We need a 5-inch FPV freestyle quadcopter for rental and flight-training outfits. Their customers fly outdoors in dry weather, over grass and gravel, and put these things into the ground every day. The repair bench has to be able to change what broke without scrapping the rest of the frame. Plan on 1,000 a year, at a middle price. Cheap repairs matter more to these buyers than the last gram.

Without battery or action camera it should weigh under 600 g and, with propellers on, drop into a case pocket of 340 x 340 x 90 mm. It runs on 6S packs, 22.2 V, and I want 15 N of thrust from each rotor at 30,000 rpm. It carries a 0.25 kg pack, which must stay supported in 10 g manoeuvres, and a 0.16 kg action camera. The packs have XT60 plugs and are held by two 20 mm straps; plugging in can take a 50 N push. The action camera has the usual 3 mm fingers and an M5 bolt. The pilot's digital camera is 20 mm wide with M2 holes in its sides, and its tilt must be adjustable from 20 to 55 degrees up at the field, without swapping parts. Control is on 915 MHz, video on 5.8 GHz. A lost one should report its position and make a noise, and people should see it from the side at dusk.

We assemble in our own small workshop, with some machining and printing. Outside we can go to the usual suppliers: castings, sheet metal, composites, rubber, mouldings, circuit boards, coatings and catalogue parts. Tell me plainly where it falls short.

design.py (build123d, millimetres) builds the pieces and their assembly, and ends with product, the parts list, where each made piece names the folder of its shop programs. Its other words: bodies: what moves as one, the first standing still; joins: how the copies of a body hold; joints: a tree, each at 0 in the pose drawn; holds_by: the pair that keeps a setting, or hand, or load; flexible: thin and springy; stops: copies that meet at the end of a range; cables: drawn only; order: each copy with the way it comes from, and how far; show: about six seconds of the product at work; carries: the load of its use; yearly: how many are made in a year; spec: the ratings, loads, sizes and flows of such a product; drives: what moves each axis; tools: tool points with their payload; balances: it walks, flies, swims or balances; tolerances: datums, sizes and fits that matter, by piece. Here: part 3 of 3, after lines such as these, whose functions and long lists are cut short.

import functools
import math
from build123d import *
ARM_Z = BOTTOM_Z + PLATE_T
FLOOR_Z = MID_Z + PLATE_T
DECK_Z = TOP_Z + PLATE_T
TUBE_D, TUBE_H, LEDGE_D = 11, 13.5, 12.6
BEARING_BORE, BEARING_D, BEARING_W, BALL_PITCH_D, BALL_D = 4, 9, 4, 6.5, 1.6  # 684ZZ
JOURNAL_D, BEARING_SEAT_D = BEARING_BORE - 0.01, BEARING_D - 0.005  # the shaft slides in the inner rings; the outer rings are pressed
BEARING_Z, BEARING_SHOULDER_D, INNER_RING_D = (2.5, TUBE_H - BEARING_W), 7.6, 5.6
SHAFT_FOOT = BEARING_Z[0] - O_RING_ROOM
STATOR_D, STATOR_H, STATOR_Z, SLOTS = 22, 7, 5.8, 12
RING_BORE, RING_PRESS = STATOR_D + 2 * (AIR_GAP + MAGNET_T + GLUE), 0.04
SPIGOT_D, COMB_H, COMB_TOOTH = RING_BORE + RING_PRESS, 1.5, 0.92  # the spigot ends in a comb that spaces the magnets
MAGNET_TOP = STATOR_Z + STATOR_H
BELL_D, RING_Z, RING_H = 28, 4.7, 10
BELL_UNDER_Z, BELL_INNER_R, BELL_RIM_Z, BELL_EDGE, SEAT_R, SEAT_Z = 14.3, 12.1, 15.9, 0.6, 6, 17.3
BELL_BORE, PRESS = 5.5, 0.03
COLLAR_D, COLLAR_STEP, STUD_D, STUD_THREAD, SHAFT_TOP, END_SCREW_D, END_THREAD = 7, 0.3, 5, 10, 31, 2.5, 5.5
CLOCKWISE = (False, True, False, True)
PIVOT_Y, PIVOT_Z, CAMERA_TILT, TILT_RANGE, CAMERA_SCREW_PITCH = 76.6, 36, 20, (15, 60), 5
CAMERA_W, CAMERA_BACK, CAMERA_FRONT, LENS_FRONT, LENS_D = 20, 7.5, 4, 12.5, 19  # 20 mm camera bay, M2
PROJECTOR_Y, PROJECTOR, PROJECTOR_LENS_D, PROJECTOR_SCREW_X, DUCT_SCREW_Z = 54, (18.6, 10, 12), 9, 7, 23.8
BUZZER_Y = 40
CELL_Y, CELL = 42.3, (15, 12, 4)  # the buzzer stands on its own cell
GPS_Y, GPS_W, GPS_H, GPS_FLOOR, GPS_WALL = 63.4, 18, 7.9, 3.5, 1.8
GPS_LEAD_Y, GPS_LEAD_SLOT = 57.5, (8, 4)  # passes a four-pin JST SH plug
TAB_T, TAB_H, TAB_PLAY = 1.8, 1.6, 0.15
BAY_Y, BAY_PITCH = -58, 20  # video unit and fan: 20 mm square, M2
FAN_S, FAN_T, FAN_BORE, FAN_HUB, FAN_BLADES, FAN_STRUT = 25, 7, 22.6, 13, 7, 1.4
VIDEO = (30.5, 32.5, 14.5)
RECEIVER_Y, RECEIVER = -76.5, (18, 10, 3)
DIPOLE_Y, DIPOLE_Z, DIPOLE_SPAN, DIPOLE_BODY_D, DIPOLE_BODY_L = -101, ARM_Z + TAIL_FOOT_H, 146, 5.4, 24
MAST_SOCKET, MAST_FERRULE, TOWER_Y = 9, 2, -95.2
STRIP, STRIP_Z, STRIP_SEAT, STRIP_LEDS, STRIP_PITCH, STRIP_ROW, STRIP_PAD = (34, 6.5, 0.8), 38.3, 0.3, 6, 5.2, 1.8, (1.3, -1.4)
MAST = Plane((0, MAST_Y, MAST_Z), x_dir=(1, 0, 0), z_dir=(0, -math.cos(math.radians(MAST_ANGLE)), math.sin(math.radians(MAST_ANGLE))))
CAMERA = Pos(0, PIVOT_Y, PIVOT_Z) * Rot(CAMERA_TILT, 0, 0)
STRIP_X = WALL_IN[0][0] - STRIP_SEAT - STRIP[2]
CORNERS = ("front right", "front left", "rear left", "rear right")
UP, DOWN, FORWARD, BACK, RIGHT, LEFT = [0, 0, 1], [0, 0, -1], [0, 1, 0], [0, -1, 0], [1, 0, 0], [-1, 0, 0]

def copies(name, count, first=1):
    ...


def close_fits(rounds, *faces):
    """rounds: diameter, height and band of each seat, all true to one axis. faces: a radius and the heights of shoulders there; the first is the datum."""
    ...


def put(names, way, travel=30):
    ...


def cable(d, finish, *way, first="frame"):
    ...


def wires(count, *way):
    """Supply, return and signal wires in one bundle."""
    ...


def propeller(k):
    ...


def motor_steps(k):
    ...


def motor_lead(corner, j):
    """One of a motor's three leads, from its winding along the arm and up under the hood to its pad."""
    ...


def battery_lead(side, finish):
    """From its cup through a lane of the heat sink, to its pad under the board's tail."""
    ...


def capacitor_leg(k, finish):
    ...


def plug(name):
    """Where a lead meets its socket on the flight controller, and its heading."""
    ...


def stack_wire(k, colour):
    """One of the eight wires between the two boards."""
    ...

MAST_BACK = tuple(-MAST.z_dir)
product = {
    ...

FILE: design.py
    # Rails. Battery, 6S 22.2 V (14 to 35 V), 60 A lasting, 160 A in bursts: XT60, two 12 AWG leads, speed controller and its capacitor.
    # There is no fuse or switch: a TVS holds surges under the switches' 60 V, the flight controller reads volts and amps, the radio disarms, and the plug isolates.
    # Each motor, 40 A peak: three 20 AWG leads from its own bridge on the speed controller, which also senses its back-EMF.
    # Battery, 0.7 A, with four throttle signals and the current reading: eight-wire lead to the flight controller.
    # 10 V 1 A from the flight controller: video unit, which feeds the camera by its coaxial lead. The speed controller makes its own 10 V and 3.3 V.
    # 5 V 1 A from the flight controller: GPS and receiver (a serial port each), fan, projector, buzzer, two LED strips. 3.3 V: processor, gyro, memory, display.
    # The backup cell, 3.7 V 40 mAh, is charged from the 5 V. Raised to 5 V, it feeds the buzzer if the battery goes while the motors are armed or within 10 s after.
    "cables": [
        *(motor_lead(corner, j) for corner in range(4) for j in range(3)),
        battery_lead(1, "black rubber"), battery_lead(-1, "red rubber"),
        capacitor_leg(0, "red rubber"), capacitor_leg(1, "black rubber"),
        *(stack_wire(k, colour) for k, colour in enumerate(("red", "black", "yellow", "blue", *["white"] * 4))),
        cable(2.2, "black rubber", (tuple((CAMERA * Pos(0, -CAMERA_BACK, 0)).position), tuple((Rot(CAMERA_TILT, 0, 0) * Pos(0, -1, 0)).position)),
              ((-3, 56, 35), (0, -1, 0.25)), ((-3, 30, 37), BACK),
              ((6, 12, 36), BACK), ((-6, -7, 36), BACK), ((3, -25, 36), BACK),  # slack over the stack for the camera's whole tilt
              ((-3, BAY_Y + VIDEO[1] / 2, 34), BACK), first="camera"),
        *wires(4, ((0, GPS_LEAD_Y, DECK_Z + GPS_FLOOR), DOWN), ((2, 48, 40), BACK), ((6, 30, 33), (0.1, -1, -0.4)), plug("GPS")),
        *wires(2, ((5, PROJECTOR_Y - PROJECTOR[1] / 2, 26), BACK), ((8.2, 34, 32), (0.1, -1, 0.6)), ((9.5, 20, 39), (0.1, -1, 0.2)), ((12, 8, 39.5), (0.5, -1, -0.2)), plug("projector")),
        *wires(4, ((-2, BUZZER_Y - 3.7, FLOOR_Z + CELL[2]), (-0.5, -1, 0)),  # two from the buzzer, two from its cell
               ((-8.3, 28, 29), (-0.2, -0.6, 0.8)), ((-11, 15, 38.5), (-0.5, -1, 0)), plug("buzzer")),
        *wires(4, ((3, BAY_Y + VIDEO[1] / 2, 30), FORWARD), plug("video")),
        *wires(4, ((-RECEIVER[0] / 2 + 2, RECEIVER_Y + 2, ARM_Z + RECEIVER[2]), (-1, 0, 0.4)), ((-14, -70, 9), FORWARD), ((-14, -47, 9), FORWARD), ((-14.2, -38.5, 21), UP),
              ((-8.6, -30, 29.3), (0.2, 1, 0.2)), plug("receiver")),
        *wires(2, ((FAN_S / 2, BAY_Y, 7), (0.5, 1, 0)), ((14, -47, 9), FORWARD), ((14.2, -38.5, 21), UP), ((8.8, -29, 32), (0, 1, 0.8)),
              ((11, -15, 38.5), (0.5, 1, 0)), plug("fan")),
        *(cable(0.8, finish, ((side * STRIP_X, side * pad * STRIP_PAD[0], STRIP_Z + STRIP_PAD[1]), (-side, 0, 0)), ((side * (12.5 + pad / 2), side * 4.5, 37.3), (0, side, 0)), plug(name))
          for side, name in ((1, "right strip"), (-1, "left strip")) for pad, finish in ((-1, "red plastic"), (1, "black plastic"))),
        cable(1.2, "black rubber", (tuple(MAST.offset(-MAST_FERRULE).origin), MAST_BACK), ((0, -90, 20.8), FORWARD), ((0, -82, 26), (0, 0.7, 1)), ((0, BAY_Y - VIDEO[1] / 2, 31), FORWARD)),
        cable(1.2, "black rubber", ((0, DIPOLE_Y, DIPOLE_Z - DIPOLE_BODY_D / 2), DOWN), ((0, DIPOLE_Y + 4.5, 5.8), FORWARD), ((0, -87, 7.5), FORWARD), ((0, RECEIVER_Y - RECEIVER[1] / 2, 7.5), FORWARD)),
    ],
    "order": [
        *(step for k in range(4) for step in motor_steps(k)),
        *({"group": f"{hand.lower()} cheek", "steps": [{"put": [f"{hand} cheek-1"]}, put(f"{hand} damper-1", way)]} for hand, way in (("Right", LEFT), ("Left", RIGHT))),
        *({"group": name.lower(), "steps": [{"put": [f"{name}-1"]}, put(copies("Grommet", 4, first), UP)]} for name, first in (("Speed controller", 1), ("Flight controller", 5))),
        *({"group": f"side {n}", "steps": [{"put": [f"Side cover-{n}"]}, put(f"Light guide-{n}", UP), put(f"LED strip-{n}", way)]} for n, way in ((1, LEFT), (2, RIGHT))),
        {"group": "antennas", "steps": [{"put": ["Antenna mount-1"]}, put("Video antenna-1", list(MAST.z_dir)), put("Receiver antenna-1", RIGHT, 100)]},
        {"group": "plug", "steps": [{"put": ["Plug holder-1"]}, put(["XT60 housing-1", *copies("XT60 pin", 2)], RIGHT)]},  # its leads are soldered on before
        {"group": "lid", "steps": [{"put": ["Tail cap-1"]}, put("Top plate-1", FORWARD)]},
        {"group": "gps", "steps": [{"put": ["GPS mount-1"]}, put("GPS module-1", UP), put(copies("Limiter", 4, 17), UP), put("Clevis nut-1", LEFT)]},
        {"put": ["Middle plate-1"]}, put(copies("Press nut", 12), UP), put(copies("Stack screw", 4), DOWN),
        put(copies("Front standoff", 2), UP), put(copies("Standoff screw", 2), DOWN),
        put("Projector-1", UP), put(copies("Projector screw", 2), DOWN), put("Backup cell-1", UP), put("Buzzer-1", UP),
        put("Nose duct-1", UP, 40), put("Duct screw-1", RIGHT), put("Duct screw-2", LEFT), put("@right cheek", RIGHT), put("@left cheek", LEFT),
        put("Nose bumper-1", DOWN), put([*copies("Bumper screw", 2), *copies("Cheek screw", 2)], DOWN),
        put("Camera-1", UP, 40), put(copies("Camera screw, thread lock", 2), RIGHT), put(copies("Camera screw, thread lock", 2, 3), LEFT),
        *(put(f"@{corner} arm", DOWN, 50) for corner in CORNERS),
        put("Bottom plate-1", DOWN), put(copies("Arm washer", 8), DOWN), put(copies("Arm screw", 8), DOWN),
        put(copies("Standoff", 2), UP), put(copies("Spacer", 2), DOWN), put("Tail plate-1", DOWN), put(copies("Spacer screw", 2), DOWN),
        put(copies("Tail standoff", 2), UP), put(copies("Standoff screw", 2, 3), DOWN),
        put("Capacitor-1", UP, 50), put("Receiver-1", UP, 50), put(["Fan frame-1", "Fan rotor-1"], UP, 50), put("@antennas", UP, 50), put("@plug", UP),
        put("@speed controller", UP, 40),  # motor leads, battery leads and capacitor are soldered now, from above
        put("Heat sink-1", UP, 50), put("Thermal pad-1", UP), put("Video unit-1", UP), put(copies("Video screw", 4), DOWN),
        put("@flight controller", UP, 40), put(copies("Stack nut", 4), UP),
        put("@gps", UP), put(copies("Mount screw", 4), UP),  # every lead is plugged in while the body is still open
        *({"put": [f"@side {n}"], "path": [[side * TAB_PLAY, 0, 0], [0, 0, TAB_H + 0.1], [side * 30, 0, 0]]} for n, side in ((1, 1), (2, -1))),
        put(["Right rear cover-1", "Left rear cover-1"], UP, 50),
        put("@lid", UP), put([*copies("Top screw", 4), *copies("Tail screw", 2)], UP), put("Battery pad-1", UP),
        put([propeller(k) for k in range(4)], UP), put(copies("Propeller nut", 4), UP),
    ],
    "show": [
        {"move": {"camera tilt": TILT_RANGE[1] - CAMERA_TILT}, "seconds": 1},
        {"move": {"camera tilt": 10}, "seconds": 0.7},
        {"light": True, "seconds": 0.3},
        {"move": {**{f"{corner} rotor": -2160 if right else 2160 for corner, right in zip(CORNERS, CLOCKWISE)}, "fan": 2880}, "seconds": 4, "steady": True},
    ],
    "tolerances": {
        "Motor base": close_fits([*((BEARING_SEAT_D, z + BEARING_W / 2, "JS6") for z in BEARING_Z), (TUBE_D, STATOR_Z + STATOR_H / 2, "h6")],
                                 (BEARING_SHOULDER_D / 2 + 0.3, BEARING_Z[1], BEARING_Z[0] + BEARING_W)),
        "Motor shaft": close_fits([(JOURNAL_D, TUBE_H / 2, "h5"), (BELL_BORE + PRESS, BELL_UNDER_Z + 1.5, "js6")], (BEARING_BORE / 2 + 0.4, TUBE_H), (END_SCREW_D / 2 + 0.3, SHAFT_FOOT)),
        "Bell": close_fits([(BELL_BORE, BELL_UNDER_Z + 1.5, "H6"), (SPIGOT_D, MAGNET_TOP + 1, "js6")]),
        "Flux ring": close_fits([(RING_BORE, RING_H / 2, "H7")]),
    },
    "spec": {"grams": 518.3, "volts": 22.2, "use": "outdoor", "rpm": 30000,
             "loads": [{"on": "Bell-1", "newtons": 15, "way": UP},  # full thrust, on one of four like arms
                       {"on": "XT60 housing-1", "newtons": 50, "way": DOWN}]},  # plugging in
}
